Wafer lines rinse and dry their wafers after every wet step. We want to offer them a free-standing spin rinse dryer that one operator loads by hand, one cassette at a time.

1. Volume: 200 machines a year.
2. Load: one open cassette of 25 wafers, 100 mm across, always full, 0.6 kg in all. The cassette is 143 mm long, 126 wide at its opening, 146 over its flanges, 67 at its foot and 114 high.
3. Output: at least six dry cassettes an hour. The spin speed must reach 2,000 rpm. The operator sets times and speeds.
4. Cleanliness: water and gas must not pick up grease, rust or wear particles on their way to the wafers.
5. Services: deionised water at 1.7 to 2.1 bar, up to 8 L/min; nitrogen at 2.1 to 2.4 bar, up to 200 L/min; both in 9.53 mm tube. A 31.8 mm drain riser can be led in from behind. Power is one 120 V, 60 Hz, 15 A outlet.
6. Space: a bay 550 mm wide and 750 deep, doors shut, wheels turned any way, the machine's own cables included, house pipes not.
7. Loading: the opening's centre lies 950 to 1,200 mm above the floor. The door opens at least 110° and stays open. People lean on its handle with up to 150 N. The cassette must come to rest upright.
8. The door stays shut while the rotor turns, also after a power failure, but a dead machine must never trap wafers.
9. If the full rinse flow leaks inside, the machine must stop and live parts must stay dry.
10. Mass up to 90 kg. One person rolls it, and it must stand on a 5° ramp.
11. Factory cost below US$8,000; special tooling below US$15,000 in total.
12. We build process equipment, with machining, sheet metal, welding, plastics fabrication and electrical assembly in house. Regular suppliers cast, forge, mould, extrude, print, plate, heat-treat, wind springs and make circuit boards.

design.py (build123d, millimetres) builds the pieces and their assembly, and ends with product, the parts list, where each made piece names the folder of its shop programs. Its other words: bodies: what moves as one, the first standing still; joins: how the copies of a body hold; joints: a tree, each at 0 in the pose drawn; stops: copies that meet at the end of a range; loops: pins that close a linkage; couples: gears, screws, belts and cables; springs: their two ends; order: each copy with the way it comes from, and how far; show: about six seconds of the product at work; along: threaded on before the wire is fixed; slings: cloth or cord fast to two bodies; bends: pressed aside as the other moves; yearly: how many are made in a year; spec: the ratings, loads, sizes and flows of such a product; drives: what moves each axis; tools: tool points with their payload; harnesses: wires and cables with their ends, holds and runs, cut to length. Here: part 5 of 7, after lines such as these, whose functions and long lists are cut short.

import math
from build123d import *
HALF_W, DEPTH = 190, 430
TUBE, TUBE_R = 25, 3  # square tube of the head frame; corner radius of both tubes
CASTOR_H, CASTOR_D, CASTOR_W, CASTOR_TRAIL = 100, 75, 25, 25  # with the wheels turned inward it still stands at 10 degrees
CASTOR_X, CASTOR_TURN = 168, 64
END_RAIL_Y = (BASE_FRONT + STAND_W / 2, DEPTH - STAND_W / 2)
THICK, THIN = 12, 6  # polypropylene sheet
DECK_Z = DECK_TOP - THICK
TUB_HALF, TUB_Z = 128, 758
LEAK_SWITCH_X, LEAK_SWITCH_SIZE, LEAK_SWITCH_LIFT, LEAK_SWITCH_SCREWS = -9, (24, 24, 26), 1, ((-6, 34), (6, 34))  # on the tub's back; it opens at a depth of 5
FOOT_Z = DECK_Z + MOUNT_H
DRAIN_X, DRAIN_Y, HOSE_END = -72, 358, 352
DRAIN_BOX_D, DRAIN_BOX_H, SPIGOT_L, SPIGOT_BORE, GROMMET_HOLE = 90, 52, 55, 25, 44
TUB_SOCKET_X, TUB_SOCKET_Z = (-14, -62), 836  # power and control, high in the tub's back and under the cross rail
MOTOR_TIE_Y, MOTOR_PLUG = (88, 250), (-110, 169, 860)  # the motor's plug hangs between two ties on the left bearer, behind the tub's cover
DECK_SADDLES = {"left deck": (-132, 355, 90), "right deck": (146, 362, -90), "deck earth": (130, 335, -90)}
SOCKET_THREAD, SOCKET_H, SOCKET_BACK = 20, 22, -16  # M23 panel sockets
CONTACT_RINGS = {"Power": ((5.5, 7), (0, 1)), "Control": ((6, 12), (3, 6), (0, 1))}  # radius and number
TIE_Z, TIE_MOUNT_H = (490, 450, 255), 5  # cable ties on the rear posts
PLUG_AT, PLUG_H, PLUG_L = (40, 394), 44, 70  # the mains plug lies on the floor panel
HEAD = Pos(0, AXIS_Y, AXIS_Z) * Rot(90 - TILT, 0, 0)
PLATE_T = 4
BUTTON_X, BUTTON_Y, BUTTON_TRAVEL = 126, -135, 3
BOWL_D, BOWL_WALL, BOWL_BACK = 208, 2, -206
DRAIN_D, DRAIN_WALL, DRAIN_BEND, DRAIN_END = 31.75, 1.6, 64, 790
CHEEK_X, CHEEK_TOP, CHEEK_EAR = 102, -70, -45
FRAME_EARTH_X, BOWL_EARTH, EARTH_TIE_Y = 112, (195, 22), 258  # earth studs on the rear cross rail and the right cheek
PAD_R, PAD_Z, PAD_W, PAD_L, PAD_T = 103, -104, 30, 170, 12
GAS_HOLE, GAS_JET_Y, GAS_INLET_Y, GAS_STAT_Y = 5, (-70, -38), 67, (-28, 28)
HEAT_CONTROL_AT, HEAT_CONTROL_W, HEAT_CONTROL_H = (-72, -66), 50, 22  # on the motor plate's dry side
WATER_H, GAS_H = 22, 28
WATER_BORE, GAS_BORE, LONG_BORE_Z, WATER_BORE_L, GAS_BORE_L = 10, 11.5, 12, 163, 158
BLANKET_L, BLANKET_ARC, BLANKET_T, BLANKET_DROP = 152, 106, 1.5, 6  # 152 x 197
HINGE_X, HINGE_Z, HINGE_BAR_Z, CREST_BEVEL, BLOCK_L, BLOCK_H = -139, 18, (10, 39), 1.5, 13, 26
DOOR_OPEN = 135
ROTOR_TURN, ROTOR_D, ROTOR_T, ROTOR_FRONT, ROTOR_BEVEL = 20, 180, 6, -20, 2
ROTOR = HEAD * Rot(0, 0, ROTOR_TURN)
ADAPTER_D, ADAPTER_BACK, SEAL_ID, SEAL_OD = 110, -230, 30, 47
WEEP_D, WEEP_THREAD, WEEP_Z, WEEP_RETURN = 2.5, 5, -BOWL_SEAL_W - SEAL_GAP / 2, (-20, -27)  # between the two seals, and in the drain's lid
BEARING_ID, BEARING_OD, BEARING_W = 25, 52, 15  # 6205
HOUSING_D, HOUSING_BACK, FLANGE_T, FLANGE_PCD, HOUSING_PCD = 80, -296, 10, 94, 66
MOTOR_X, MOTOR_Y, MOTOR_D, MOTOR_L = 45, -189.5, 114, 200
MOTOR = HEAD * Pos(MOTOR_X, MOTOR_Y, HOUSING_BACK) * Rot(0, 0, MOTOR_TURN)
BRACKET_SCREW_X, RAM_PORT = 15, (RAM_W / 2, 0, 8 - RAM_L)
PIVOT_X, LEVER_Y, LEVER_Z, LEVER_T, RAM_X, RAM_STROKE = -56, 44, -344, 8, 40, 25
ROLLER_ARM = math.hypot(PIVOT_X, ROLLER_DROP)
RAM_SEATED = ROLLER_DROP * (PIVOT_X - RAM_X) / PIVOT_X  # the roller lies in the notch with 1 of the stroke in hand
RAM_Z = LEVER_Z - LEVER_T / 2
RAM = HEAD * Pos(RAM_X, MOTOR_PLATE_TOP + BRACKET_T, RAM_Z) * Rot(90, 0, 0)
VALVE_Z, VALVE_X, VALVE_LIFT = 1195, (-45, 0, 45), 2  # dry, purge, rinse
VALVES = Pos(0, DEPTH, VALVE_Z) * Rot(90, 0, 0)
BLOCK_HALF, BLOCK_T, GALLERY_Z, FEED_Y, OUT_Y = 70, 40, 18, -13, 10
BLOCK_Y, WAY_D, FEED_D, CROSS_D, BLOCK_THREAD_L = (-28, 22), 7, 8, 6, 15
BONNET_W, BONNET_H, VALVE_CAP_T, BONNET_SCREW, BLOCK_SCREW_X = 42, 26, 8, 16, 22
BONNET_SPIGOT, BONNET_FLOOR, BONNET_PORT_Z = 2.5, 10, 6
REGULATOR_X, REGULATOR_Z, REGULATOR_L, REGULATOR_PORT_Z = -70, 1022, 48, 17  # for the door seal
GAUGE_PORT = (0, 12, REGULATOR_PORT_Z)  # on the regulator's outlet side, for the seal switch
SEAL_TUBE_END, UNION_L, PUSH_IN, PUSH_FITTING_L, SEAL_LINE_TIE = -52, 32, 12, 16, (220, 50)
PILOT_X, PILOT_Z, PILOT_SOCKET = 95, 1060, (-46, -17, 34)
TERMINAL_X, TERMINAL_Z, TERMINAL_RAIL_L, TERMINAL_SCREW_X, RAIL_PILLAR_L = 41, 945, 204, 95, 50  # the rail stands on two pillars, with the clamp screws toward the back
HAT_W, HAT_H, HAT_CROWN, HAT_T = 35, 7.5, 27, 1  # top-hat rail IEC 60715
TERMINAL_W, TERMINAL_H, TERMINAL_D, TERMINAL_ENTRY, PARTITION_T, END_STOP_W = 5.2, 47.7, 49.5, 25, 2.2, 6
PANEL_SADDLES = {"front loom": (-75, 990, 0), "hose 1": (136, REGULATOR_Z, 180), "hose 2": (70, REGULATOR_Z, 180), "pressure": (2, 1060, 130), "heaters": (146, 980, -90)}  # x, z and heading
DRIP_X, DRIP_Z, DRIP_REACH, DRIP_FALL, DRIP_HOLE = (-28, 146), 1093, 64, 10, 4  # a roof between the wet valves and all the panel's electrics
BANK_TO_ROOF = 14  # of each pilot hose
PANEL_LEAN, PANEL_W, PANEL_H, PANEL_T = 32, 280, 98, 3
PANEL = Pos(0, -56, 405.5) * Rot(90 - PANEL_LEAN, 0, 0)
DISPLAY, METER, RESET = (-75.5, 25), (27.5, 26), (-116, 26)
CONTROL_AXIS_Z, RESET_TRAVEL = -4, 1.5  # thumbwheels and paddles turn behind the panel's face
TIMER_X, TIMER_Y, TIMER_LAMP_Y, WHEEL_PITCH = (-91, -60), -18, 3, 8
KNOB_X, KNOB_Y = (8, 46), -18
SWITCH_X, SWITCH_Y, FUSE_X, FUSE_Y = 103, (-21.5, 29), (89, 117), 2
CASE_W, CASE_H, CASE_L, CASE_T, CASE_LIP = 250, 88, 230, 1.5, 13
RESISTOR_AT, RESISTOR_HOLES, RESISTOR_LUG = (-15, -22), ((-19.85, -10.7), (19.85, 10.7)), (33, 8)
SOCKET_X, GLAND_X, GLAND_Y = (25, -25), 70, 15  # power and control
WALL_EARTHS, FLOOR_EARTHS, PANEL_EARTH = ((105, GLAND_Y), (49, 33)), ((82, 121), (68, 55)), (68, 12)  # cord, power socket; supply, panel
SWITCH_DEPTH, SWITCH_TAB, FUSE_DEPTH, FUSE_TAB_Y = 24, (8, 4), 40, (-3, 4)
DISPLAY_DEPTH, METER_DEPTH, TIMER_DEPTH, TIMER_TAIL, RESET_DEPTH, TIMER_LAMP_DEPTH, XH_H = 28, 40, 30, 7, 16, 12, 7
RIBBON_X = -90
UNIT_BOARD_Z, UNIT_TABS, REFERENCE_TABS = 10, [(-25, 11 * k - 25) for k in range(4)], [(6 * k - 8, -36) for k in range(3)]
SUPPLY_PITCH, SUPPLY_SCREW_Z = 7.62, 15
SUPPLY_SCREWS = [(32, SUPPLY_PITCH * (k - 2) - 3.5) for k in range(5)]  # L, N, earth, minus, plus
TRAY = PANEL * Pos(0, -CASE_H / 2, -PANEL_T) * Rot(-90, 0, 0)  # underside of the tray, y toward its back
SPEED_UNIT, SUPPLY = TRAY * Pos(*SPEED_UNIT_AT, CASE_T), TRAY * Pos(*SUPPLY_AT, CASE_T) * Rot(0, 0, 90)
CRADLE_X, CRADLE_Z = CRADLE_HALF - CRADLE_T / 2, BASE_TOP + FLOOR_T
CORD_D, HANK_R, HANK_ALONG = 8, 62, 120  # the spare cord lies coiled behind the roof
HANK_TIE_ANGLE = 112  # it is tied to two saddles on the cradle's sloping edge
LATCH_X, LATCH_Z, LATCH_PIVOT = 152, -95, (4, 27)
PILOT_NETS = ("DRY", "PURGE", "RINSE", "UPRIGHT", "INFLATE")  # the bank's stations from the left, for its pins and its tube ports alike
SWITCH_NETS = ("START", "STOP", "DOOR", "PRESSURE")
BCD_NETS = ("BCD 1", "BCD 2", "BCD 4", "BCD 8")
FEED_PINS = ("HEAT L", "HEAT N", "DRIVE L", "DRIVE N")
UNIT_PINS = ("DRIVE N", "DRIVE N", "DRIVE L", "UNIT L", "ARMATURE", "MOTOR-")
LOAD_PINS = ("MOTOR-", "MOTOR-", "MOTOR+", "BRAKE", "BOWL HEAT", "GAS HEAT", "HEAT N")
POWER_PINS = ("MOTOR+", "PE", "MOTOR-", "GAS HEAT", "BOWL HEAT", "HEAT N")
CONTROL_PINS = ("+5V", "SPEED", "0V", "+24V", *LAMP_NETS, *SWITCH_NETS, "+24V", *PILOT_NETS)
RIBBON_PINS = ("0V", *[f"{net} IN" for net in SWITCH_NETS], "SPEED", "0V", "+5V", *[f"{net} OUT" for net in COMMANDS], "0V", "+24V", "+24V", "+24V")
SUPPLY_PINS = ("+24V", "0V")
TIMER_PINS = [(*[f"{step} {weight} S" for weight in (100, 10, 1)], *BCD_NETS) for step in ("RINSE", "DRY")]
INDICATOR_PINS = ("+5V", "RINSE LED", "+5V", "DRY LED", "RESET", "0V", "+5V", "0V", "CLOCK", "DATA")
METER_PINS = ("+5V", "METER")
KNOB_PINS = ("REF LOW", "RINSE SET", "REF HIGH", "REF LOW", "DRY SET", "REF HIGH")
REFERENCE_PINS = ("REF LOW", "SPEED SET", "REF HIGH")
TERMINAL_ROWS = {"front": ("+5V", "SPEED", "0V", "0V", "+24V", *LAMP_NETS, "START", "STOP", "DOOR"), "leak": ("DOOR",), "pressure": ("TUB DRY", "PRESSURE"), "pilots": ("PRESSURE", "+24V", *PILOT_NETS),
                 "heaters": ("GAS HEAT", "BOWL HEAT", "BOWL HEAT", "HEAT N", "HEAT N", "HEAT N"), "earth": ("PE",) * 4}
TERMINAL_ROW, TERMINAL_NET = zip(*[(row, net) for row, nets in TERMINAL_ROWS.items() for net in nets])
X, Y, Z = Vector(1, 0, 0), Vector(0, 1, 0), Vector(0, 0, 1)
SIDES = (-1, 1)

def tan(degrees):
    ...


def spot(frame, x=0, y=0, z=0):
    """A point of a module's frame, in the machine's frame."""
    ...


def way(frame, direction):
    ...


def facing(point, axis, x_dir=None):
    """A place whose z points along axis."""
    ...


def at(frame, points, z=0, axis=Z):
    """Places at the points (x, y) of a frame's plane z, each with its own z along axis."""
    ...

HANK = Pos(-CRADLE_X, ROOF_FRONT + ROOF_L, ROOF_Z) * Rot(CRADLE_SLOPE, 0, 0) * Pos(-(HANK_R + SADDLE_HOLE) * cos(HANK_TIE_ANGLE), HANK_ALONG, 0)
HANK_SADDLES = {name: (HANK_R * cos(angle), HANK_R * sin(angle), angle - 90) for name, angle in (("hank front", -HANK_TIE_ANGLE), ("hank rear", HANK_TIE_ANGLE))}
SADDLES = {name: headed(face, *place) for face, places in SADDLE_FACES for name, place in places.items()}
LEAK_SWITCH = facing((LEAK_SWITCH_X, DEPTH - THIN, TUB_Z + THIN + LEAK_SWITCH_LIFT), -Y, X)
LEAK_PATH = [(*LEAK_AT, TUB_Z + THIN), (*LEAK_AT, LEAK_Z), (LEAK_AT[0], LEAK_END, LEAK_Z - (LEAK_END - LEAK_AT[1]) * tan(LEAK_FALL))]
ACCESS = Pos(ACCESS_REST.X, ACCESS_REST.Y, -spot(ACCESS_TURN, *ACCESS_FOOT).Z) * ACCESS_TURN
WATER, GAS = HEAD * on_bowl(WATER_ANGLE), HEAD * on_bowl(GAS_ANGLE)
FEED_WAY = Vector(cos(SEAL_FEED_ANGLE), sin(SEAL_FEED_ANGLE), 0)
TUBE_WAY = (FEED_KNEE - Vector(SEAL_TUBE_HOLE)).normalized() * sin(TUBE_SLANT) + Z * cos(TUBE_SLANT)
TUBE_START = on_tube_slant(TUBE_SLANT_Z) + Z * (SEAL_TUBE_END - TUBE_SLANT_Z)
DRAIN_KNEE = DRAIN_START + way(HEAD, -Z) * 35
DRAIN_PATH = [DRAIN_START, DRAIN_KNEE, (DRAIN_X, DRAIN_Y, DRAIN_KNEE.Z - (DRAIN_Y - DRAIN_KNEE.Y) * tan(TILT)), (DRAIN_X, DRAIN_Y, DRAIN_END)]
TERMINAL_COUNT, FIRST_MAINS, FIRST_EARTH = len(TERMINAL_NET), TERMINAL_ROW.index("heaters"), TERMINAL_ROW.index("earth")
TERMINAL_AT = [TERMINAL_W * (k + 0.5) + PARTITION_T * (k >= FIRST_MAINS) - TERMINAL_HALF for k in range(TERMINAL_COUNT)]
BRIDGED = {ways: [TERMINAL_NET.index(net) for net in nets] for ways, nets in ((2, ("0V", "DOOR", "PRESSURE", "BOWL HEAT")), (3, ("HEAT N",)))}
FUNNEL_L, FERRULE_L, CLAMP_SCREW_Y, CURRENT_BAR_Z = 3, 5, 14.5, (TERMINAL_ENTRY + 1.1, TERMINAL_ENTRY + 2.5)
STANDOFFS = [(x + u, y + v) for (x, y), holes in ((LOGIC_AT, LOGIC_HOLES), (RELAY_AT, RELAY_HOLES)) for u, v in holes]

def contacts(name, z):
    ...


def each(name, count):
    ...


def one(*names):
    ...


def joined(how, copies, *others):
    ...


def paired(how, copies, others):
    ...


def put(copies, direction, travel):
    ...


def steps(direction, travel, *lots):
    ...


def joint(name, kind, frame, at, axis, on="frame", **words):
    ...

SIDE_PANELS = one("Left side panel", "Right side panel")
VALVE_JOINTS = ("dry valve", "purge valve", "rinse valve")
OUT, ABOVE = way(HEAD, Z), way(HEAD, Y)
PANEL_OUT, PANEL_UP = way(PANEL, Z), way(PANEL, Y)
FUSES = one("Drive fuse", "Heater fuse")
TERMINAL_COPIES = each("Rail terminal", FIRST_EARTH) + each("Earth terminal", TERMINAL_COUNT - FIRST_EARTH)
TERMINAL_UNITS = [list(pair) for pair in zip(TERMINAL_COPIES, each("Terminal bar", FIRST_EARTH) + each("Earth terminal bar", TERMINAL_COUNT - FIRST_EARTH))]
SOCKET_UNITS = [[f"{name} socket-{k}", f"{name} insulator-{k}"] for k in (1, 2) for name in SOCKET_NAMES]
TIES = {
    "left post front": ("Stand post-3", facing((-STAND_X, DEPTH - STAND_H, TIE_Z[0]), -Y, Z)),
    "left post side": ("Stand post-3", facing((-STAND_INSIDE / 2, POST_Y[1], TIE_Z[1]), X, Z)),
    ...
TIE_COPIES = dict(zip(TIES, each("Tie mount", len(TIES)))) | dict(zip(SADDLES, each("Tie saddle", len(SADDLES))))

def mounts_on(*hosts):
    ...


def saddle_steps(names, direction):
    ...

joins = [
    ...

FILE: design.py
    *paired("press", each("Speed knob", 2), each("Pot shaft", 2)),
    *joined("glue", "Bowl shell-1", *each("Blanket", 2)),
    *joined("glue", "Meter case-1", "Meter dial-1", "Meter lens-1"),
    *joined("glue", "Brake resistor-1", "Resistor core-1"),  # potted by its maker
    *[[TIE_COPIES[name], host, "glue"] for name, (host, _) in TIES.items()],
    *joined("clamp", "Terminal rail-1", *each("End stop", 2)),
    *paired("press", each("Terminal bridge", 4) + one("Neutral bridge"), [TERMINAL_COPIES[k] for k in BRIDGED[2] + BRIDGED[3]]),
    *paired("glue", one("Hinge pin", "Pulley screw", "Clevis", "Roller screw"), ["Hinge block-2", *one("Motor shaft", "Cylinder rod", "Positioner lever")]),
    *joined("glue", each("Shaft screw", 2), "Shaft-1"), *joined("glue", one("Lever screw", "Sensor screw"), "Motor plate-1"), *joined("glue", "Jack screw-1", "Jack block-1"),
    *paired("glue", each("Castor head", 4), each("Castor bush", 4)),
    *joined("snap", "Control panel-1", *one("Display case", "Meter case", "Reset body"), *each("Timer case", 2), *each("Switch case", 2), *each("Timer lamp", 2), *FUSES),
    *joined("snap", "Front plate-1", *each("Door bumper", 2)), *joined("press", "Front plate-1", "Tube bush-1"),
    *joined("snap", "Access door-1", *each("Latch housing", 2)),
    *joined("snap", "Drain lid-1", "Drain grommet-1"),
    *joined("rests", "Mains plug-1", "Floor-1"),
    *joined("press", "Drain hose-1", "Drain box-1"),  # pushed on, and squeezed by the clip
    *joined("clamp", "Drain hose-1", "Hose clamp-1"),
    *joined("press", "Feed line-1", "Gas filter-1", "Tube fitting-1"),
    *joined("press", "Water line-1", "Tube elbow-2", "Tube fitting-2"),
    *joined("press", "Gas line-1", "Tube elbow-1", "Tube elbow-3"),
    *joined("press", "Seal tube-1", "Seal union-1"),
]

CASTORS = [Pos(s * CASTOR_X, y, CASTOR_H) * Rot(0, 0, CASTOR_TURN) for y in END_RAIL_Y for s in SIDES]
AXLE = (CASTOR_TRAIL, 0, CASTOR_D / 2 - CASTOR_H)
LATCHES = [ACCESS * Pos(s * LATCH_X, 0, LATCH_Z) for s in SIDES]
BONNETS = [VALVES * Pos(x, 0, BLOCK_T) for x in VALVE_X]
WHEELS = [(x + k * WHEEL_PITCH, TIMER_Y, CONTROL_AXIS_Z) for x in TIMER_X for k in (-1, 0, 1)]

joints = [
    joint("rotor", "hinge", HEAD, (0, 0, ADAPTER_BACK - BEARING_W / 2), Z),
    joint("motor", "hinge", MOTOR, (0, 0, 0), Z),
    joint("door", "hinge", HEAD, (HINGE_X, 0, HINGE_Z), -Y, range=[0, DOOR_OPEN], holds_by="hand"),  # on the leaning hinge its weight keeps it shut or wide open; in a cycle the inflated seal locks it
    joint("positioner", "slide", RAM, (0, 0, 0), Z, range=[0, RAM_SEATED], after={"rotor": -ROTOR_TURN}),
    joint("lever", "hinge", HEAD, (PIVOT_X, LEVER_Y, RAM_Z), -Z),
    joint("roller", "hinge", HEAD, (PIVOT_X + ROLLER_ARM, LEVER_Y, LEVER_Z + 6), Z, on="lever"),
    *[joint(name, "slide", frame, (0, 0, 17), Z, range=[0, VALVE_LIFT]) for name, frame in zip(VALVE_JOINTS, BONNETS)],
    # the three buttons spring back by themselves
    *[joint(name, "slide", HEAD, (s * BUTTON_X, BUTTON_Y, 4), -Z, range=[0, BUTTON_TRAVEL], holds_by="hand") for name, s in (("start", -1), ("stop", 1))],
    joint("reset", "slide", PANEL, (*RESET, 0), -Z, range=[0, RESET_TRAVEL], holds_by="hand"),
    *[joint(name, "hinge", PANEL, (KNOB_X[k], KNOB_Y, 0), -Z, range=[-150, 150], holds_by=[f"Pot shaft-{k + 1}", f"Pot body-{k + 1}"]) for k, name in enumerate(("rinse speed", "dry speed"))],
    *[joint(name, "hinge", PANEL, (SWITCH_X, SWITCH_Y[k], CONTROL_AXIS_Z), Y, range=[-15, 15], holds_by=[f"Switch paddle-{k + 1}", f"Switch case-{k + 1}"]) for k, name in enumerate(("power switch", "heater switch"))],
    *[joint(f"digit {k + 1}", "hinge", PANEL, at, X, holds_by=[f"Thumbwheel-{k + 1}", f"Timer case-{k // 3 + 1}"]) for k, at in enumerate(WHEELS)],
    joint("access door", "slide", ACCESS, (0, 0, 0), -Y, range=[0, 300], loose=True),  # it has no guide: it is lifted in behind the sill and latched under the deck
    *[joint(f"latch {k + 1}", "hinge", frame, (0, *LATCH_PIVOT), X, on="access door", range=[0, 90], holds_by=[f"Latch lever-{k + 1}", f"Latch housing-{k + 1}"]) for k, frame in enumerate(LATCHES)],
    *[joint(f"swivel {k + 1}", "hinge", frame, (0, 0, -6), Z) for k, frame in enumerate(CASTORS)],
    *[joint(f"wheel {k + 1}", "hinge", frame, AXLE, Y, on=f"swivel {k + 1}") for k, frame in enumerate(CASTORS)],
]

order = [
    {"group": "stand", "steps": [
        {"put": ["Base end rail-1"]},
        *steps(Z, 40, each("Base side rail", 2), "Base end rail-2", each("Floor rail", 2), each("Castor bush", 4), each("Stand post", 4)),
        *steps(Z, 90, each("Stand cross rail", 2), each("Stand top rail", 2), each("Stand cap", 8), each("Crush sleeve", 8)[:4]),
        put("Ballast-1", -Z, 40), put(each("Foot arm", 4)[::2], -X, 30), put(each("Foot arm", 4)[1::2], X, 30)]},
    {"group": "head frame", "steps": [
        {"put": ["Head cross rail-1"]},
        *steps(-Z, 600, each("Front post", 2), each("Foot rail", 2), each("Crush sleeve", 8)[4:], each("Rear post", 2), "Head cross rail-2"),
        *steps(Z, 420, ["Head cross rail-3", "Head cross rail-4"], one("Left bearer", "Right bearer"), each("Deck rail", 2), each("Top rail", 2), each("Post cap", 4)),
        *steps(-Y, 20, "Bond stud-1", mounts_on("Head cross rail-4")), put(mounts_on("Left bearer-1"), X, 20)]},
    {"group": "tub", "steps": [
        {"put": ["Tub floor-1"]},
        *steps(Z, 110, each("Tub side", 2), one("Tub end", "Tub curb")),
        *steps(Y, 30, "Overflow lip-1", each("Hatch insert", 4), *SOCKET_UNITS[2:]), *steps(-Y, 20, "Leak switch-1", each("Leak switch screw", 2), ["Socket nut-3", "Socket nut-4"])]},
    {"group": "tub cover", "steps": [{"put": ["Tub cover-1"]}, put(each("Tub cleat", 2), Y, 20)]},
    {"group": "drain box", "steps": [{"put": ["Drain box-1"]}, *steps(Z, 20, "Drain lid-1", "Drain grommet-1", "Weep fitting-2")]},
    {"group": "drain hose", "steps": [{"put": ["Drain hose-1"]}, put("Hose clamp-1", Z, 50)]},
    {"group": "bowl", "steps": [
        {"put": ["Front plate-1"]}, put("Bowl ring-1", OUT, 40), put("Bowl shell-1", -OUT, 40),
        put("Trough-1", -ABOVE, 40), put("Water pad-1", way(WATER, Z), 30), put("Gas pad-1", way(GAS, Z), 30),
        *steps(-OUT, 40, "Back wall-1", "Seal adapter-1", "Drain tube-1"),
        put("Left cheek-1", -X, 80), *steps(X, 80, "Right cheek-1", "Bond stud-2"), put(each("Hinge block", 2), OUT, 40), put("Hinge doubler-1", -OUT, 40)]},
    {"group": "spindle", "steps": [
        {"put": ["Shaft-1"]},
        *steps(-OUT, 150, ["Bearing inner ring-1", "Bearing outer ring-1"], "Bearing spacer-1", "Bearing housing-1", "Bearing circlip-1", ["Bearing inner ring-2", "Bearing outer ring-2"])]},
    {"group": "motor unit", "steps": [
        {"put": ["Motor plate-1"]},
        put(one("Motor case", "Motor shaft"), OUT, 50), put([*each("Motor screw", 2), *each("Guide screw", 2), "Pulley spacer-1"], -OUT, 35), put("Motor key-1", way(MOTOR, -Y), 10), put(mounts_on("Motor plate-1")[:-1], OUT, 20), put(TIE_COPIES["drive hose"], -OUT, 20),
        *steps(OUT, 40, "Heat control-1", "Heat control screw-1", "Jack block-1", each("Jack bolt", 2)), put("Jack screw-1", ABOVE, 30)]},
    {"group": "lever", "steps": [
        {"put": ["Positioner lever-1"]},
        *steps(OUT, 25, "Lever bush-1", one("Roller inner ring", "Roller outer ring"), "Roller screw-1")]},
    {"group": "cylinder", "steps": [
        {"put": ["Cylinder bracket-1"]},
        put(one("Cylinder body", "Cylinder rod"), ABOVE, 30), *steps(-ABOVE, 30, each("Cylinder screw", 4), "Clevis-1"), put("Cylinder fitting-1", X, 20)]},
    {"group": "rotor", "steps": [
        {"put": ["Rotor front ring-1"]},
        *steps(-OUT, 170, each("Rotor rail", 4), each("Flange rail", 2), "Retaining rod-1", "Rotor back disc-1"), put("Rod sleeve-1", way(ROTOR, -Y), 15)]},
    {"group": "seal carrier", "steps": [{"put": ["Seal carrier-1"]}, put([*each("Door insert", 12), "Door magnet-1", "Window O-ring-1"], OUT, 20),
        put(one("Door seal", "Stem liner"), -OUT, 30), put("Seal barb-1", way(HEAD, FEED_WAY), 10)]},
    {"group": "door", "steps": [
        {"put": ["Door plate-1"]},
        put("Hinge bar-1", -X, 20), put("Hinge bush-1", -ABOVE, 20), put("Hinge bush-2", ABOVE, 20), put("Door handle-1", OUT, 20),
        *steps(-OUT, 30, each("Handle screw", 2), "Window-1", "@seal carrier"),
        *steps(OUT, 50, each("Carrier screw", 8), "Door ring-1", each("Door screw", 4))]},
    *[{"group": f"nozzle {k}", "steps": [{"put": [f"Nozzle-{k}"]}, put(f"Nozzle core-{k}", way(WATER, Z), 20)]} for k in range(1, 9)],
    {"group": "water manifold", "steps": [
        {"put": ["Water manifold-1"]},
        *steps(way(WATER, -Z), 20, *[f"@nozzle {k}" for k in range(1, 9)]), put("Tube fitting-2", -OUT, 20)]},
    {"group": "gas manifold", "steps": [
        {"put": ["Gas manifold-1"]},
        put("Gas heater-1", -OUT, 160), put(each("Jet O-ring", 2), way(GAS, -Z), 10), put(["Tube elbow-3", "Gas thermostat-1", "Gas cut-out-1"], way(GAS, Z), 20)]},
    {"group": "head", "steps": [
        {"put": ["@bowl"]}, put("Weep fitting-1", -ABOVE, 10),
        *steps(-OUT, 160, "Magnetic seal-1", "@spindle", each("Housing screw", 4)),
        put("Bowl seal-1", OUT, 230),
        {"put": ["Nose key-1"], "path": [list(way(ROTOR, -Y) * 10), list(OUT * 230)]},
        *steps(OUT, 230, "Drive plate-1", "Shaft washer-1", "Shaft screw-1", "@rotor", each("Rotor bolt", 4), "Stop plate-1", each("Stop screw", 2)),
        {"put": each("Blanket", 2), "in_place": "wound"},  # slid round the bowl and stuck down
        *steps(-OUT, 400, "@motor unit", each("Plate screw", 4)),
        put(["Cheek screw-1", "Cheek screw-2"], -X, 30), put(["Cheek screw-3", "Cheek screw-4"], X, 30),
        {"put": ["Tail key-1"], "path": [list(way(ROTOR, -Y) * 6), list(-OUT * 70)]},
        *steps(-OUT, 70, "Rotor pulley-1", "Motor pulley-1", "Pulley washer-1", "Pulley screw-1"),
        {"put": ["Drive belt-1"], "in_place": "wound"},  # it goes on with the motor's pulley; the jack screw then pushes the motor down its slots
        *steps(-OUT, 70, "Positioner cam-1", "Speed disc-1", "Shaft washer-2", "Shaft screw-2", "Sensor post-1"),
        put("Speed sensor-1", -X, 30),
        *steps(-OUT, 80, "Sensor screw-1", "Lever post-1", "@lever", "Lever washer-1", "Lever screw-1"),
        *steps(ABOVE, 80, "@cylinder", each("Bracket screw", 2)), put("Clevis pin-1", -OUT, 30),
        *steps(way(WATER, Z), 50, each("Nozzle O-ring", 8), "@water manifold", each("Water washer", 6), each("Water screw", 6)),
        *steps(way(GAS, Z), 50, "@gas manifold", each("Gas screw", 6)),
        *steps(OUT, 50, ["Button body-1", "Start button-1"], ["Button body-2", "Stop button-1"], ["Lamp bezel-1", "Heater lens-1"], ["Lamp bezel-2", "Power lens-1"],
               ["Lamp bezel-3", "Green lens-1"], ["Lamp bezel-4", "Green lens-2"], each("Door bumper", 2)), put("Tube bush-1", way(HEAD, TUBE_WAY), 15),
        *[{"put": [copy], "path": [list(-OUT * 40), [80 * s, 0, 0]]} for copy, s in zip([*each("Button nut", 2), "Door switch-1"], (*SIDES, 1))], put(each("Lamp nut", 4), -OUT, 40),
        put("@door", OUT, 60), put("Hinge pin-1", ABOVE, 30), *steps(-ABOVE, 30, "Adjusting pin-1", "Jam nut-1"),
        {"put": ["Seal tube-1"], "in_place": "threaded"}, {"put": ["Seal union-1"], "path": [list(-OUT * 20), [-80, 0, 0]]},
        *[{"put": mounts_on("Front plate-1")[2 * k:2 * k + 2], "path": [list(-OUT * 20), list(side * 80)]} for k, side in enumerate((-X, ABOVE, X))],
        put(mounts_on("Left cheek-1"), -X, 20), put(mounts_on("Right cheek-1"), X, 20)]},
    *[{"group": f"piston {k}", "steps": [{"put": [f"Valve piston-{k}"]}, put(f"Stem O-ring-{k}", Y, 20), put(f"Piston O-ring-{k}", -Y, 20)]} for k in (1, 2, 3)],
    *[{"group": name, "steps": [{"put": [f"Valve bonnet-{k}"]}, put(f"@piston {k}", -Y, 40), put(f"Valve diaphragm-{k}", Y, 20)]} for k, name in enumerate(VALVE_JOINTS, 1)],
    {"group": "terminals", "steps": [
        {"put": ["Terminal rail-1"]},
        *steps(X, TERMINAL_RAIL_L, "End stop-1", *TERMINAL_UNITS[:FIRST_MAINS], "Terminal partition-1", *TERMINAL_UNITS[FIRST_MAINS:], "Terminal partition-2", "End stop-2"),
        put([*each("Terminal bridge", 4), "Neutral bridge-1", *each("Rail pillar", 2)], Y, 20), put(each("Rail screw", 2), -Y, 20)]},
    {"group": "rear panel", "steps": [
        {"put": ["Valve block-1"]},
        put(["Tube fitting-1", "Tube elbow-1"], -X, 20), put("Tube elbow-2", X, 20),
        *steps(-Y, 60, *[f"@{name}" for name in VALVE_JOINTS], each("Valve spring", 3), each("Valve cap", 3), each("Bonnet screw", 12)),
        put([*each("Pilot fitting", 3), "Pilot feed fitting-1", "Pressure switch-1"], -Z, 20),
        *steps(Y, 20, "Rear panel-1", each("Hatch insert", 8)[4:]), *steps(-Y, 70, "Drip roof-1", one("Inlet block", "Pilot bank", "Seal regulator"), "@terminals"), put("Seal switch-1", Z, 20), put("Seal restrictor-1", -Z, 10), *saddle_steps(PANEL_SADDLES, -Y),
        *steps(Y, 40, each("Block screw", 4), each("Unit screw", 6), each("Inlet fitting", 2)), *steps(Z, 20, "Check valve-1", "Gas filter-1"),
        {"put": ["Feed line-1"], "in_place": "threaded"}]},
    {"group": "cradle", "steps": [
        {"put": ["Cradle side-1"]},
        *steps(X, 20, one("Cradle apron", "Cradle rest"), "Cradle side-2"), put("Cradle roof-1", Z, 30), put(each("Cradle insert", 4), PANEL_OUT, 20),
        *saddle_steps(HANK_SADDLES, way(HANK, Z))]},
    {"group": "control panel", "steps": [
        {"put": ["Control panel-1"]},
        *steps(-PANEL_OUT, 20, [*each("Panel stud", 5), "Earth stud-5"], "Cover bracket-1", [*each("Stud nut", 5)[3:], "Earth nut-5"]),
        *steps(PANEL_OUT, 50, one("Display case", "Display lens"), one("Meter case", "Meter dial", "Meter lens"),
               ["Timer case-1", *each("Thumbwheel", 6)[:3]], ["Timer case-2", *each("Thumbwheel", 6)[3:]],
               *[[f"Switch {part}-{k}" for part in ("case", "face", "paddle")] for k in (1, 2)], one("Reset body", "Reset button"), [*each("Timer lamp", 2), *FUSES]),
        *steps(-PANEL_OUT, 50, ["Pot body-1", "Pot shaft-1"], ["Pot body-2", "Pot shaft-2"]),
        *steps(PANEL_OUT, 30, each("Pot nut", 2), each("Speed knob", 2))]},
    {"group": "controller", "steps": [
        {"put": ["Control tray-1"]},
        *steps(PANEL_UP, 100, each("Earth stud", 4), mounts_on("Control tray-1")), put(each("Standoff", len(STANDOFFS)), -PANEL_UP, 20),
        *steps(-PANEL_OUT, 20, "Gland-1", *SOCKET_UNITS[:2]),
        *steps(PANEL_OUT, 60, ["Gland nut-1", *each("Socket nut", 2)], each("Earth nut", 2), one("Brake resistor", "Resistor core"), each("Resistor screw", 2)), put(each("Resistor nut", 2), -PANEL_OUT, 15),
        *steps(PANEL_UP, 100, each("Earth nut", 4)[2:], one("Logic board", "Relay board"), one("Supply", "Supply terminals"), each("Board screw", len(STANDOFFS))),
        {"put": one("Speed unit", "Speed unit board"), "path": [list(PANEL_UP * 13), list(PANEL_OUT * 15), list(PANEL_UP * 90)]},
        put(each("Chassis screw", 4) + each("Under screw", 2), -PANEL_UP, 20), put("@control panel", PANEL_OUT, 60), put(each("Stud nut", 3), -PANEL_OUT, 15),
        *steps(PANEL_UP, 100, "Control cover-1", "Cover screw-5"), put(["Cover screw-1", "Cover screw-2"], -X, 15), put(["Cover screw-3", "Cover screw-4"], X, 15)]},
    {"group": "shroud", "steps": [{"put": ["Shroud top-1"]}, put(each("Shroud side", 2), -Z, 20), put(each("Shroud insert", 4)[:2], -X, 20), put(each("Shroud insert", 4)[2:], X, 20)]},
    {"group": "access door", "steps": [
        {"put": ["Access door-1"]},
        *steps(way(ACCESS, Y), 20, "Access pane-1", each("Pane washer", 4), each("Pane screw", 4)),
        *steps(way(ACCESS, -Y), 80, *[[f"Latch housing-{k}", f"Latch lever-{k}"] for k in (1, 2)])]},
    {"put": ["@stand"]},
    *steps(-Z, 40, *[[f"Castor {part}-{k}" for part in ("head", "fork", "wheel")] for k in range(1, 5)]),
    put(each("Levelling foot", 4), -Z, 150), put(each("Foot nut", 4), Z, 30),
    put(["Tie mount-1", "Tie mount-3"], -Y, 30), put("Tie mount-2", X, 30),
    put(each("Floor nut", 4), Z, 30), put("Floor-1", -Y, 520), *steps(Z, 40, each("Floor screw", 4), "Cradle cleat-1", "@head frame"),
    *steps(Z, 75, each("Frame washer", 8)[:4], each("Frame bolt", 4)), *steps(-Z, 25, each("Frame washer", 8)[4:], each("Frame nut", 4)),
    *[put(each("Panel nut", 18)[6 * k:6 * k + 6], side, 30) for k, side in enumerate((-X, X, Y))],
    *[{"put": [strip], "path": [[-40 * s, 0, 0], [0, -300, 0]]} for strip, s in zip(one("Left shelf strip", "Right shelf strip"), SIDES)], put("Shelf-1", -Y, 600),
    put("@tub", -Y, 600), *steps(X, 25, each("Tub washer", 2), each("Tub screw", 2)), *steps(-X, 25, each("Tub washer", 4)[2:], each("Tub screw", 4)[2:]),
    put(each("Shim", 4), Z, 50),
    {"put": ["Leak spout-1"], "turn": {"at": list(LEAK_PATH[0]), "axis": list(Z), "angle": 90}, "path": [[0, 0, -170], [0, 150, 0]]},
    put("@drain box", Z, 200),
    {"put": ["@drain hose"], "path": [[0, 0, -60], [0, 120, 0]]},
    put("Deck-1", -Y, 460), put("Deck sill-1", Z, 20), *saddle_steps(DECK_SADDLES, Z),
    *steps(Z, 50, *[[f"Mount {part}-{k}" for part in ("stud plate", "rubber", "nut plate")] for k in range(1, 5)]),
    *[{"put": each("Mount nut", 4)[k::2], "path": [[0, 0, -20], [80 * s, 0, 0]]} for k, s in enumerate(SIDES)],
    *steps(Z, 30, *[[f"Snubber-{k}", f"Snubber sleeve-{k}"] for k in (1, 2)], each("Snubber screw", 2)),
    put("Door sill-1", Z, 20), *steps(-X, 30, SIDE_PANELS[0], each("Side washer", 12)[:6], each("Side screw", 12)[:6]),
    *steps(X, 30, SIDE_PANELS[1], each("Side washer", 12)[6:], each("Side screw", 12)[6:]),
    put(each("Liner", 2), -Y, 200), put(each("Door stop", 2), Z, 40),
    put("@head", Z, 520), *steps(Z, 12, each("Mount washer", 4), each("Mount screw", 4)),
    *steps(Y, 120, "@rear panel", each("Rear washer", 6), each("Rear screw", 6)),
    {"put": ["Earth nut-6"], "path": [[0, -20, 0], [0, 0, 45], [200, 0, 0]]}, put("Earth nut-7", X, 15), {"put": one("Water line", "Gas line"), "in_place": "threaded"},
    *steps(Y, 20, one("Belt hatch", "Terminal cover"), each("Hatch screw", 8)),
    put("@tub cover", -Y, 200), put(each("Tub cover screw", 2), -X, 20), put(each("Tub cover screw", 4)[2:], X, 20),
    {"put": ["@cradle"], "path": [[0, 0, 40], [0, -420, 0]]}, put(each("Apron screw", 2), -Y, 40),
    *steps(PANEL_OUT, 320, "@controller", each("Panel screw", 4)), put("Mains plug-1", Y, 100),
    put("@shroud", Z, 380), put(each("Shim", 8)[4:], Z, 30), put(["Shroud screw-1", "Shroud screw-2"], -X, 40), put(["Shroud screw-3", "Shroud screw-4"], X, 40),
    put("@access door", way(ACCESS, -Y), 200),
]

GLAND, *SOCKETS = at(PANEL, [(x, GLAND_Y) for x in (GLAND_X, *SOCKET_X)], -PANEL_T - CASE_L, -Z) + [facing((x, DEPTH, TUB_SOCKET_Z), Y, X) for x in TUB_SOCKET_X]
EARTHS = at(PANEL, WALL_EARTHS, CASE_T - PANEL_T - CASE_L) + at(TRAY, FLOOR_EARTHS, CASE_T) + at(PANEL, [PANEL_EARTH], -PANEL_T, -Z)
BONDS = [facing((FRAME_EARTH_X, DEPTH - TUBE, DECK_Z - TUBE / 2), -Y, Z), facing((CHEEK_X + PLATE_T, BOWL_EARTH[0], FOOT_Z + BOWL_EARTH[1]), X, Y)]
RESISTOR = PANEL * Pos(*RESISTOR_AT, CASE_T - PANEL_T - CASE_L)
PILOTS, REGULATOR = (facing((x, DEPTH, z), -Y, X) for x, z in ((PILOT_X, PILOT_Z), (REGULATOR_X, REGULATOR_Z)))
TERMINALS, TERMINAL_HATCH = (facing((TERMINAL_X, y, TERMINAL_Z), Y, X) for y in (DEPTH - RAIL_PILLAR_L - HAT_T, DEPTH + THICK))
UNION = HEAD * Pos(TUBE_START + Z * PUSH_IN)
PILOT_TAP = VALVES * facing((VALVE_X[1], BLOCK_Y[0], GALLERY_Z), -Y)
PILOT_FITTINGS = [*[bonnet * facing((0, -BONNET_W / 2, BONNET_PORT_Z), -Y, X) for bonnet in BONNETS], RAM * facing(RAM_PORT, X)]
DRAIN_BOX = Pos(DRAIN_X, DRAIN_Y, TUB_Z + THIN)
WEEP_FITTINGS = [HEAD * facing((0, -ADAPTER_D / 2, BOWL_BACK + WEEP_Z), -Y), DRAIN_BOX * Pos(*WEEP_RETURN, DRAIN_BOX_H + THIN)]
DRAIN_RUN = (Vector(DRAIN_PATH[2]) - DRAIN_KNEE).normalized()
WEEP_TIE = (DRAIN_KNEE + Vector(DRAIN_PATH[2])) / 2 + Z.cross(DRAIN_RUN).normalized() * (DRAIN_D / 2 + 2)
PRESSURE_SWITCH = VALVES * facing((VALVE_X[0], BLOCK_Y[0], GALLERY_Z), -Y, X)
SEAL_SWITCH = REGULATOR * facing(GAUGE_PORT, Y, X)
HEAT_CONTROL = HEAD * Pos(*HEAT_CONTROL_AT, HOUSING_BACK)
GAS_HEATER = GAS * facing((0, PAD_L / 2, PAD_T + LONG_BORE_Z), Y, X)
GAS_STATS = at(GAS, [(0, y) for y in GAS_STAT_Y], PAD_T + GAS_H)
BLANKETS = [HEAD * Pos(0, 0, PAD_Z - 10) * Rot(0, 0, turn) for turn in (-BLANKET_DROP, 180 + BLANKET_DROP)]
BUTTONS = at(HEAD, [(s * BUTTON_X, BUTTON_Y) for s in SIDES])
PLUG = facing((*PLUG_AT, CRADLE_Z + PLUG_H / 2), -X, Y)


def end(on, by, frame, point, out, row=None, **words):
    return {"on": on, "by": by, "at": list(spot(frame, *point)), "out": list(way(frame, out)), **({"row": list(way(frame, row))} if row else {}), **words}


def pins_end(on, by, frame, points, out, **words):
    """Single wire ends, numbered from 1 in the order of the points."""
    middle = sum((Vector(p) for p in points), Vector()) / len(points)
    return end(on, by, frame, middle, out, pins={str(k): list(spot(frame, *p)) for k, p in enumerate(points, 1)}, **words)


def header(board, ref, **words):
    return {"board": f"{board} board-1", "ref": ref, **words}


def socket_cups(name, number, count, **words):
    """The solder cups of an M23 socket, from the outer ring inward."""
    return pins_end(f"{name} insulator-{number}", "solder", SOCKETS[2 * number - 2 + list(CONTACT_RINGS).index(name)], contacts(name, SOCKET_BACK)[:count], -Z, **words)


def terminal_end(numbers, side):
    """Ferrules in the upper (1) or lower (-1) entries of these terminals."""
    entries = [(TERMINAL_AT[k], -side * (TERMINAL_H / 2 - FUNNEL_L), TERMINAL_ENTRY) for k in numbers]
    return pins_end(TERMINAL_COPIES[round(sum(numbers) / len(numbers))], "ferrule", TERMINALS, entries, -side * Y)


def terminal_row(row):
    return terminal_end([k for k in range(TERMINAL_COUNT) if TERMINAL_ROW[k] == row], 1)


def motor_plug(out, mates):
    """One half of the sealed plug pair at which the motor parts from the cabinet; the cabinet's half has the female contacts."""
    return {"by": "Deutsch 3", "at": list(MOTOR_PLUG), "out": list(out), "row": list(Z), "mates": mates}


def switch_tabs(number, side, *poles, **words):
    """side: -1 toward the mains, 1 toward the load; poles: 1 line, -1 neutral."""
    points = [(SWITCH_X + side * SWITCH_TAB[0], SWITCH_Y[number - 1] + pole * SWITCH_TAB[1], -SWITCH_DEPTH - 1) for pole in poles]
    return pins_end(f"Switch case-{number}", "spade 6.3", PANEL, points, -Z, row=X, **words)


def fuse_tab(k, tab):
    return end(FUSES[k], "spade 4.8", PANEL, (FUSE_X[k], FUSE_Y + FUSE_TAB_Y[tab], -FUSE_DEPTH - 1), -Z, X)


def supply_forks(*numbers):
    return pins_end("Supply terminals-1", "fork M3", SUPPLY, [(*SUPPLY_SCREWS[k], SUPPLY_SCREW_Z) for k in numbers], X, row=Z)


def earth_ring(number, leaves, **words):
    return end(f"Earth stud-{number}", "ring M4", EARTHS[number - 1], (0, 0, 1), leaves, Z, **words)


def ties(d, *names):
    """Cable ties round a bundle that is d across."""
    places = {name: SADDLES[name] if name in SADDLES else TIES[name][1] for name in names}
    return {name: {"tie": TIE_COPIES[name], "at": list(spot(place, 0, 0, TIE_MOUNT_H + d / 2)), "along": list(way(place, X))} for name, place in places.items()}


def breakout(frame, point, along):
    return {"fork": {"at": list(spot(frame, *point)), "along": list(way(frame, along))}}


def led(frame, *points):
    """Where the fitter leads a run."""
    return [list(spot(frame, *p)) for p in points]


def hank():
    """The ties of the coiled cord, and its way from the first of them to the last."""
    holds, route = {}, []
    for turn, r in enumerate((HANK_R - CORD_D, HANK_R, HANK_R + CORD_D), 1):
        for name, angle, arc in zip(HANK_SADDLES, (-HANK_TIE_ANGLE, HANK_TIE_ANGLE), (360 - 2 * HANK_TIE_ANGLE, 2 * HANK_TIE_ANGLE)):
            tie, *onward = (HANK * Rot(0, 0, angle - arc * k / 4) * Pos(r, 0, TIE_MOUNT_H + CORD_D / 2) for k in range(4))
            holds[f"{name} {turn}"] = {"tie": TIE_COPIES[name], "at": list(spot(tie)), "along": list(way(tie, -Y))}
            route.append([f"{name} {turn}", round(math.radians(arc) * r), *[list(spot(place)) for place in onward]])
    return holds, sum(route[:-1], []) + route[-1][:1]

def covered(cover, *via):
    return {"via": list(via), "cover": cover}


def wire(net, first, last, size):
    gauge, *kind = size.split()
    return [net, first, last, " ".join([gauge, COLOURS.get(net, "grey"), *kind]), AMPS.get(net, 0.02)]


def straight(nets, first, last, size, offset=0):
    """Pin to pin; at the first end they start after so many pins."""
    return [wire(net, f"{first}.{k + offset}", f"{last}.{k}", size) for k, net in enumerate(nets, 1)]


def chain(net, size, *pins):
    return [wire(net, a, b, size) for a, b in zip(pins, pins[1:])]


def harness(name, after, ends, runs, wires, holds=None):
    return {"name": name, "after": after, "ends": ends, "holds": holds or {}, "runs": runs, "wires": wires}


def link(k, name, kind, nets, holds, route):
    """A cable from a straight plug on the controller to an angled one on the tub's back."""
    ends = {side: end(f"{name} socket-{n + 1}", f"M23 {(8, 19)[k]}", SOCKETS[2 * n + k], (0, 0, SOCKET_H), Z) for n, side in enumerate(("controller", "head"))}
    ends["head"]["exit"] = list(-Z)
    cores = [[net, str(pin), str(pin), "green-yellow" if net == "PE" else "black", AMPS.get(net, 0.02)] for pin, net in enumerate(nets, 1)]
    return {"name": f"{name} cable", "ends": ends, "holds": ties(9, *holds), "runs": [["controller", *route, "head"]],
            "cables": [{"kind": kind, "d": 9, "from": "controller", "to": "head", "cores": cores}]}


def bond(k, name, leaves, route, holds=None):
    """An earth wire from a terminal of its own to a stud of its own."""
    ends = {"strip": terminal_end([FIRST_EARTH + 2 + k], -1), "stud": end(f"Bond stud-{k + 1}", "ring M4", BONDS[k], (0, 0, 1), leaves, Z)}
    return harness(name, IN_HEAD, ends, [["strip", *route, "stud"]], [wire("PE", "strip.1", "stud.1", "AWG16 flex")], holds)


def hose(name, first, last, route, holds=None):
    return {"name": name, "after": IN_HEAD, "ends": {"first": first, "last": last}, "holds": holds or {},
            "runs": [["first", *route, "last"]], "cables": [{"kind": "PU hose 4x2.5", "d": 4, "from": "first", "to": "last"}]}


def bank_end(mouth):
    return end("Pilot bank-1", "fitting", PILOTS, mouth, Y)


def regulator_end(side):
    return end("Seal regulator-1", "fitting", REGULATOR, (side * REGULATOR_L / 2, 0, REGULATOR_PORT_Z), side * X)


def in_roof(mouth):
    """A pilot hose is a tight fit in its hole of the drip roof."""
    return {"roof": {"by": "Drip roof-1", "at": [PILOT_X + mouth[0], DEPTH - mouth[2], DRIP_Z + THIN / 2 - mouth[2] * tan(DRIP_FALL)], "along": list(Z)}}


def pilot_hose(name, mouth, fitting, place, route):
    return hose(name, bank_end(mouth), end(fitting, "fitting", place, (0, 0, PUSH_FITTING_L), Z), [BANK_TO_ROOF, "roof", *route], in_roof(mouth))


# Mains 120 V 60 Hz, 12 A: by the cord to the two-pole power switch. The drive fuse feeds the supply and, through relay K1, the speed unit;
# the heater fuse feeds the two-pole heater switch, and that relays K3 and K4.
# 90 V DC, 5 A: from the speed unit through K2, the power cable and a plug pair in the tub to the motor. At rest K2 lays the motor on the brake resistor.
# Heaters, by the power cable: K3 both blankets (4.8 A), K4 the gas heater (3.1 A) through its temperature controller, each behind a thermostat and a cut-out.
# 24 V, 1.1 A: from the supply to the logic board, which makes the 5 V (0.5 A) for itself, display, meter, timer lamps and speed sensor, and on to the relay board.
# Control cable: the relay board's transistors pull five pilot valves and three lamps to 0 V; buttons, switches and speed sensor return to its inputs.
# Stop button, door switch, leak switch, pressure switch and seal switch lie in series with the coils of K1, K2, K4 and the rinse, purge and dry pilots: any of them cuts motor, gas heater and flow.
# The door seal's pilot is energised to inflate, and vents without current: slowly, through its restrictor, so that the door stays locked until the resistor has braked the rotor.
# Earth: cord to the tray; from its studs to panel, supply and power cable; from the head's earth terminals to frame, bowl and motor.
# The bare cover is bonded by its five screws and the stand by the four frame bolts; the earthed front plate parts the door from all that is live.
AMPS = {"L": 12, "N": 12, "PE": 0, "SWITCHED L": 7.9, "FUSED L": 7.9, "HEAT L": 7.9, "HEAT N": 7.9, "BOWL HEAT": 4.8, "+24V": 0.5, "0V": 0.5, "+5V": 0.1,
        **dict.fromkeys(("DRIVE L", "DRIVE N", "UNIT L", "ARMATURE", "MOTOR+", "MOTOR-", "BRAKE"), 5), **dict.fromkeys(("GAS HEAT", "GAS SET", "GAS WARM", "GAS SAFE"), 3.1),
        **dict.fromkeys((*SWITCH_NETS[1:], "TUB DRY", "SUPPLY"), 0.25), **dict.fromkeys(PILOT_NETS, 0.1)}
COLOURS = {net: colour for colour, nets in {
    "black": ("L", "SWITCHED L", "FUSED L", "HEAT L", "DRIVE L", "UNIT L", "GAS HEAT", "GAS SET", "GAS WARM", "GAS SAFE", "MOTOR-"), "white": ("N", "HEAT N", "DRIVE N", "IRON"), "green-yellow": ("PE",),
    "brown": ("BOWL HEAT", "BRAKE"), "red": ("ARMATURE", "MOTOR+", "+24V", "CONSTANTAN"), "orange": ("+5V", "REF HIGH"), "blue": ("0V", "REF LOW"), "yellow": (*SWITCH_NETS, "TUB DRY", "SUPPLY", *BCD_NETS),
    "violet": PILOT_NETS}.items() for net in nets}
IN_CASE, IN_HEAD, ON_BENCH = "Stud nut-1", "Gas line-1", "Socket nut-3"  # the head's sockets get their leads before the tub goes in
LAMP_RETURNS = ("HEAT LAMP", "0V", "SEAL LAMP", "RUN LAMP")
FRONT_PIN = {net: f"strip.{k}" for k, net in enumerate(TERMINAL_ROWS["front"], 1)}
LEAK_TERMINAL = TERMINAL_NET.index("TUB DRY")
FED_TERMINALS = [k for k in range(FIRST_EARTH + 1) if TERMINAL_NET[k] != TERMINAL_NET[k - 1] and k != LEAK_TERMINAL]
HANK_TIES, HANK_ROUTE = hank()
OWN_REACH = "labelled, and too short to reach the other header"

harnesses = [
    {**harness(
        "Mains cord", "Mains plug-1",
        {"plug": end("Mains plug-1", "mould", PLUG, (0, 0, PLUG_L), Z), "strip": {"by": "strip", "at": list(spot(GLAND, 0, 0, -25)), "along": list(PANEL_OUT)},
         "L": switch_tabs(1, -1, 1, after=IN_CASE), "N": switch_tabs(1, -1, -1, after=IN_CASE), "PE": earth_ring(1, Y, after="Gland nut-1")},
        [["plug", 540, [-55, 352, 146], [-60, 290, 180], [-62, 215, 295], [-68, 150, 355], [-90, 110, 396], *HANK_ROUTE,
          340, [-70, 225, 345], [10, 245, 332], [62, 245, 295], [70, 208, 268], "gland"],
         ["gland", 33, "strip"], ["strip", 132, "cord"], ["cord", 67, "L"], ["cord", 64, "N"], ["strip", 105, *led(TRAY, (78, 188, 70), (100, 195, 78), (105, 218, 80)), "PE"]],
        [wire(net, f"strip.{k}", f"{net}.1", "AWG14") for k, net in enumerate(("L", "N", "PE"), 1)],
        {**HANK_TIES, "gland": {"by": "Gland-1", "at": list(spot(GLAND, 0, 0, 8)), "along": list(PANEL_OUT)}, "cord": {**ties(6, "cord")["cord"], "after": IN_CASE}}),
     "cables": [{"kind": "3x2.08 black mains cable", "d": CORD_D, "from": "plug", "to": "strip", "cores": [[net, str(k), str(k), COLOURS[net], AMPS[net]] for k, net in enumerate(("L", "N", "PE"), 1)]}]},
    link(0, "Power", "7x1.0 dark grey cable", POWER_PINS, ("right post", "left post side"),
         [295, [50, 285, 230], [100, 345, 265], [140, 385, 290], "right post", 545, [135, 365, 220], [30, 315, 255], [-60, 320, 280], [-120, 365, 325], "left post side", 435, [-110, 445, 540], [-30, 490, 660]]),
    link(1, "Control", "19x0.25 dark grey cable", CONTROL_PINS, ("left post front",), [385, [-55, 285, 245], [-115, 345, 310], "left post front", 415, [-140, 385, 560], [-110, 445, 605], [-70, 480, 690]]),

    # in the controller
    harness("Fuse feed", IN_CASE, {"switch": switch_tabs(1, 1, 1), "drive": fuse_tab(0, 0), "heater": fuse_tab(1, 0)},
            [["switch", 77, *led(TRAY, (102, 60, 26), (90, 66, 37)), "drive"], ["switch", 74, *led(TRAY, (115, 60, 22), (117, 68, 36)), "heater"]],
            [wire("SWITCHED L", "switch.1", f"{fuse}.1", "AWG14") for fuse in ("drive", "heater")]),
    harness("Heater feed", IN_CASE, {"fuse": fuse_tab(1, 1), "switch": switch_tabs(2, -1, 1)}, [["fuse", 85, *led(TRAY, (116, 70, 60), (100, 62, 78)), "switch"]], straight(["FUSED L"], "fuse", "switch", "AWG16")),
    harness("Mains feed", IN_CASE,
            {"board": header("Relay", "J3"), "neutral": switch_tabs(1, 1, -1), "fuse": fuse_tab(0, 1), "heater in": switch_tabs(2, -1, -1), "heater out": switch_tabs(2, 1, 1, -1)},
            [["neutral", 130, *led(TRAY, (114, 72, 16), (108, 84, 42), (97, 62, 66)), "heater in"], ["neutral", 72, "feed"], ["fuse", 72, "feed"], ["heater out", 110, "feed"],
             ["feed", 46, "feed left", 90, *led(TRAY, (22, 131, 22), (10, 134, 45)), "board"]],
            [*straight(FEED_PINS[:2], "board", "heater out", "AWG16"), wire("DRIVE L", "board.3", "fuse.1", "AWG16"), *chain("DRIVE N", "AWG16", "board.4", "neutral.1", "heater in.1")],
            ties(7, "feed", "feed left")),
    harness("Units", IN_CASE,
            {"board": header("Relay", "J4"), "unit": pins_end("Speed unit board-1", "spade 6.3", SPEED_UNIT, [(x, y, UNIT_BOARD_Z + 1) for x, y in UNIT_TABS], Z, row=X), "supply": supply_forks(1, 0)},
            [["board", 80, "unit"], ["board", 100, "supply"]],
            [*[wire(UNIT_PINS[pin - 1], f"board.{pin}", f"unit.{k}", "AWG18") for k, pin in enumerate((1, 4, 5, 6), 1)], *straight(UNIT_PINS[1:3], "board", "supply", "AWG18", 1)]),
    harness("Loads", IN_CASE,
            {"board": header("Relay", "J5"), "socket": socket_cups("Power", 1, len(POWER_PINS)), "stud": earth_ring(2, -Y),
             **{name: end("Resistor core-1", "solder", RESISTOR, (s * RESISTOR_LUG[0], 1.25, RESISTOR_LUG[1]), Y) for name, s in (("brake", -1), ("return", 1))}},
            [["board", 80, *led(TRAY, (0, 182, 56), (20, 190, 62)), "socket"], ["socket", 70, "stud"], ["board", 78, "brake"], ["board", 62, "return"]],
            [*[wire(net, f"board.{LOAD_PINS.index(net) + 1}" if net in LOAD_PINS else "stud.1", f"socket.{k}", "AWG16") for k, net in enumerate(POWER_PINS, 1)],
             wire("MOTOR-", "board.2", "return.1", "AWG18 PTFE"), wire("BRAKE", "board.4", "brake.1", "AWG18 PTFE")]),
    harness("Supply earth", IN_CASE, {"stud": earth_ring(3, -X), "supply": supply_forks(2)}, [["stud", 56, *led(TRAY, (56, 126, 14), (38, 121, 19)), "supply"]], straight(["PE"], "stud", "supply", "AWG18")),
    harness("Panel earth", IN_CASE, {"tray": earth_ring(4, -Y), "panel": earth_ring(5, Y)}, [["tray", 70, "panel"]], straight(["PE"], "tray", "panel", "AWG14")),
    harness("24 V", IN_CASE, {"board": header("Logic", "J1"), "supply": supply_forks(4, 3)}, [covered("grey sleeve", "board", 88, *led(TRAY, (-20, 100, 44), (6, 101, 44), (22, 112, 30)), "supply")],
            straight(SUPPLY_PINS, "board", "supply", "AWG20")),
    {"name": "Ribbon", "after": IN_CASE, "ends": {"logic": header("Logic", "J2", exit=list(-PANEL_OUT)), "relay": header("Relay", "J1", exit=list(PANEL_OUT))},
     "runs": [["logic", 36, *led(TRAY, (RIBBON_X, 116, 31)), "relay"]], "cables": [{"kind": "ribbon 20-way", "from": "logic", "to": "relay", "cores": [[net, str(k), str(k), "grey", 0.2] for k, net in enumerate(RIBBON_PINS, 1)]}]},
    harness("Control", IN_CASE, {"board": header("Relay", "J2"), "socket": socket_cups("Control", 1, len(CONTROL_PINS))},
            [covered("ties", "board", 120, "socket")], straight(CONTROL_PINS, "board", "socket", "AWG24")),
    *[harness(f"{name} timer", IN_CASE,
              {"board": header("Logic", f"J{3 + k}", keyed=OWN_REACH), "timer": end(f"Timer case-{k + 1}", "solder", PANEL, (TIMER_X[k], TIMER_Y, -TIMER_DEPTH - TIMER_TAIL + 2.5), Y, X, pitch=2.5)},
              [["board", 46, "timer"]], straight(TIMER_PINS[k], "board", "timer", "AWG26")) for k, name in enumerate(("Rinse", "Dry"))],
    harness("Indicators", IN_CASE,
            {"board": header("Logic", "J5"), "display": end("Display case-1", "JST XH 4", PANEL, (*DISPLAY, -DISPLAY_DEPTH - XH_H), -Z, X),
             "reset": end("Reset body-1", "solder", PANEL, (*RESET, -RESET_DEPTH - 4), -Z, X, pitch=3),
             **{name: end(f"Timer lamp-{k + 1}", "lead", PANEL, (TIMER_X[k], TIMER_LAMP_Y, -TIMER_LAMP_DEPTH), -Z, X, pitch=2) for k, name in enumerate(("rinse", "dry"))}},
            [covered("ties", "board", 55, "fork"), ["fork", 40, "display"], ["fork", 55, "reset"], ["fork", 60, "rinse"], ["fork", 72, "dry"]],
            [lead for to, first, last in (("rinse", 0, 2), ("dry", 2, 4), ("reset", 4, 6), ("display", 6, 10)) for lead in straight(INDICATOR_PINS[first:last], "board", to, "AWG26", first)],
            breakout(TRAY, (-98, 62, 60), (0.4, -1, 0.3))),
    harness("Meter", IN_CASE, {"board": header("Logic", "J6"), "meter": end("Meter case-1", "solder", PANEL, (*METER, -METER_DEPTH - 5), -Z, X, pitch=10)},
            [covered("twisted", "board", 105, "meter")], straight(METER_PINS, "board", "meter", "AWG26")),
    harness("Knobs", IN_CASE,
            {"board": header("Logic", "J7"), **{name: end(f"Pot body-{k + 1}", "solder", PANEL, (KNOB_X[k], KNOB_Y + 15, -PANEL_T - 3.8), -Z, -X, pitch=5) for k, name in enumerate(("rinse", "dry"))}},
            [covered("twisted", "board", 85, "rinse"), covered("twisted", "board", 110, "dry")], [*straight(KNOB_PINS[:3], "board", "rinse", "AWG26"), *straight(KNOB_PINS[3:], "board", "dry", "AWG26", 3)]),
    harness("Speed reference", IN_CASE,
            {"board": header("Logic", "J8"), "unit": pins_end("Speed unit board-1", "spade 2.8", SPEED_UNIT, [(x, y, UNIT_BOARD_Z + 1) for x, y in REFERENCE_TABS], Z)},
            [covered("grey sleeve", "board", 145, "unit")], straight(REFERENCE_PINS, "board", "unit", "AWG24")),

    # in the head
    harness("Head power", IN_HEAD,
            {"socket": socket_cups("Power", 2, len(POWER_PINS), after=ON_BENCH), "plug": motor_plug(Y, "Motor lead.plug"),
             "strip": terminal_end([*FED_TERMINALS[len(CONTROL_PINS):], FIRST_EARTH + 1], -1)},
            [["socket", 22, "fork"], covered("sleeve", "fork", 210, [-16, 335, 840], [-70, 290, 854], "power", 59, "plug"),
             covered("sleeve", "fork", 90, [-2, 372, 850], "rail right"), ["rail right", 85, "strip"]],
            [*[wire(net, f"socket.{k}", to, "AWG16") for k, (net, to) in enumerate(zip(POWER_PINS, ("plug.1", "strip.4", "plug.2", "strip.1", "strip.2", "strip.3")), 1)],
             wire("PE", "strip.5", "plug.3", "AWG16")],
            ties(7, "power") | ties(9, "rail right") | breakout(SOCKETS[2], (2, 1, SOCKET_BACK - 22), (0.1, -0.15, -1))),
    harness("Motor lead", IN_HEAD, {"box": end("Motor case-1", "lead", MOTOR, (-MOTOR_D / 2 - 14, -6, 122), -X, Z, pitch=4), "plug": motor_plug(-Y, "Head power.plug")},
            [covered("sleeve", "box", 165, [-58, 110, 890], [-74, 76, 878], [-98, 58, 867], "motor", 59, "plug")], straight(("MOTOR+", "MOTOR-", "PE"), "box", "plug", "AWG16"), ties(7, "motor")),
    harness("Leak switch", IN_HEAD,
            {"strip": terminal_end([LEAK_TERMINAL - 1, LEAK_TERMINAL], -1), "float": end("Leak switch-1", "lead", LEAK_SWITCH, (6, LEAK_SWITCH_SIZE[1], 16), Y, X, pitch=2)},
            [covered("twisted", "strip", 140, [14, 399, 885], [6, 398, 855], [6, 404, 820], "float")], straight(("DOOR", "TUB DRY"), "strip", "float", "AWG22")),
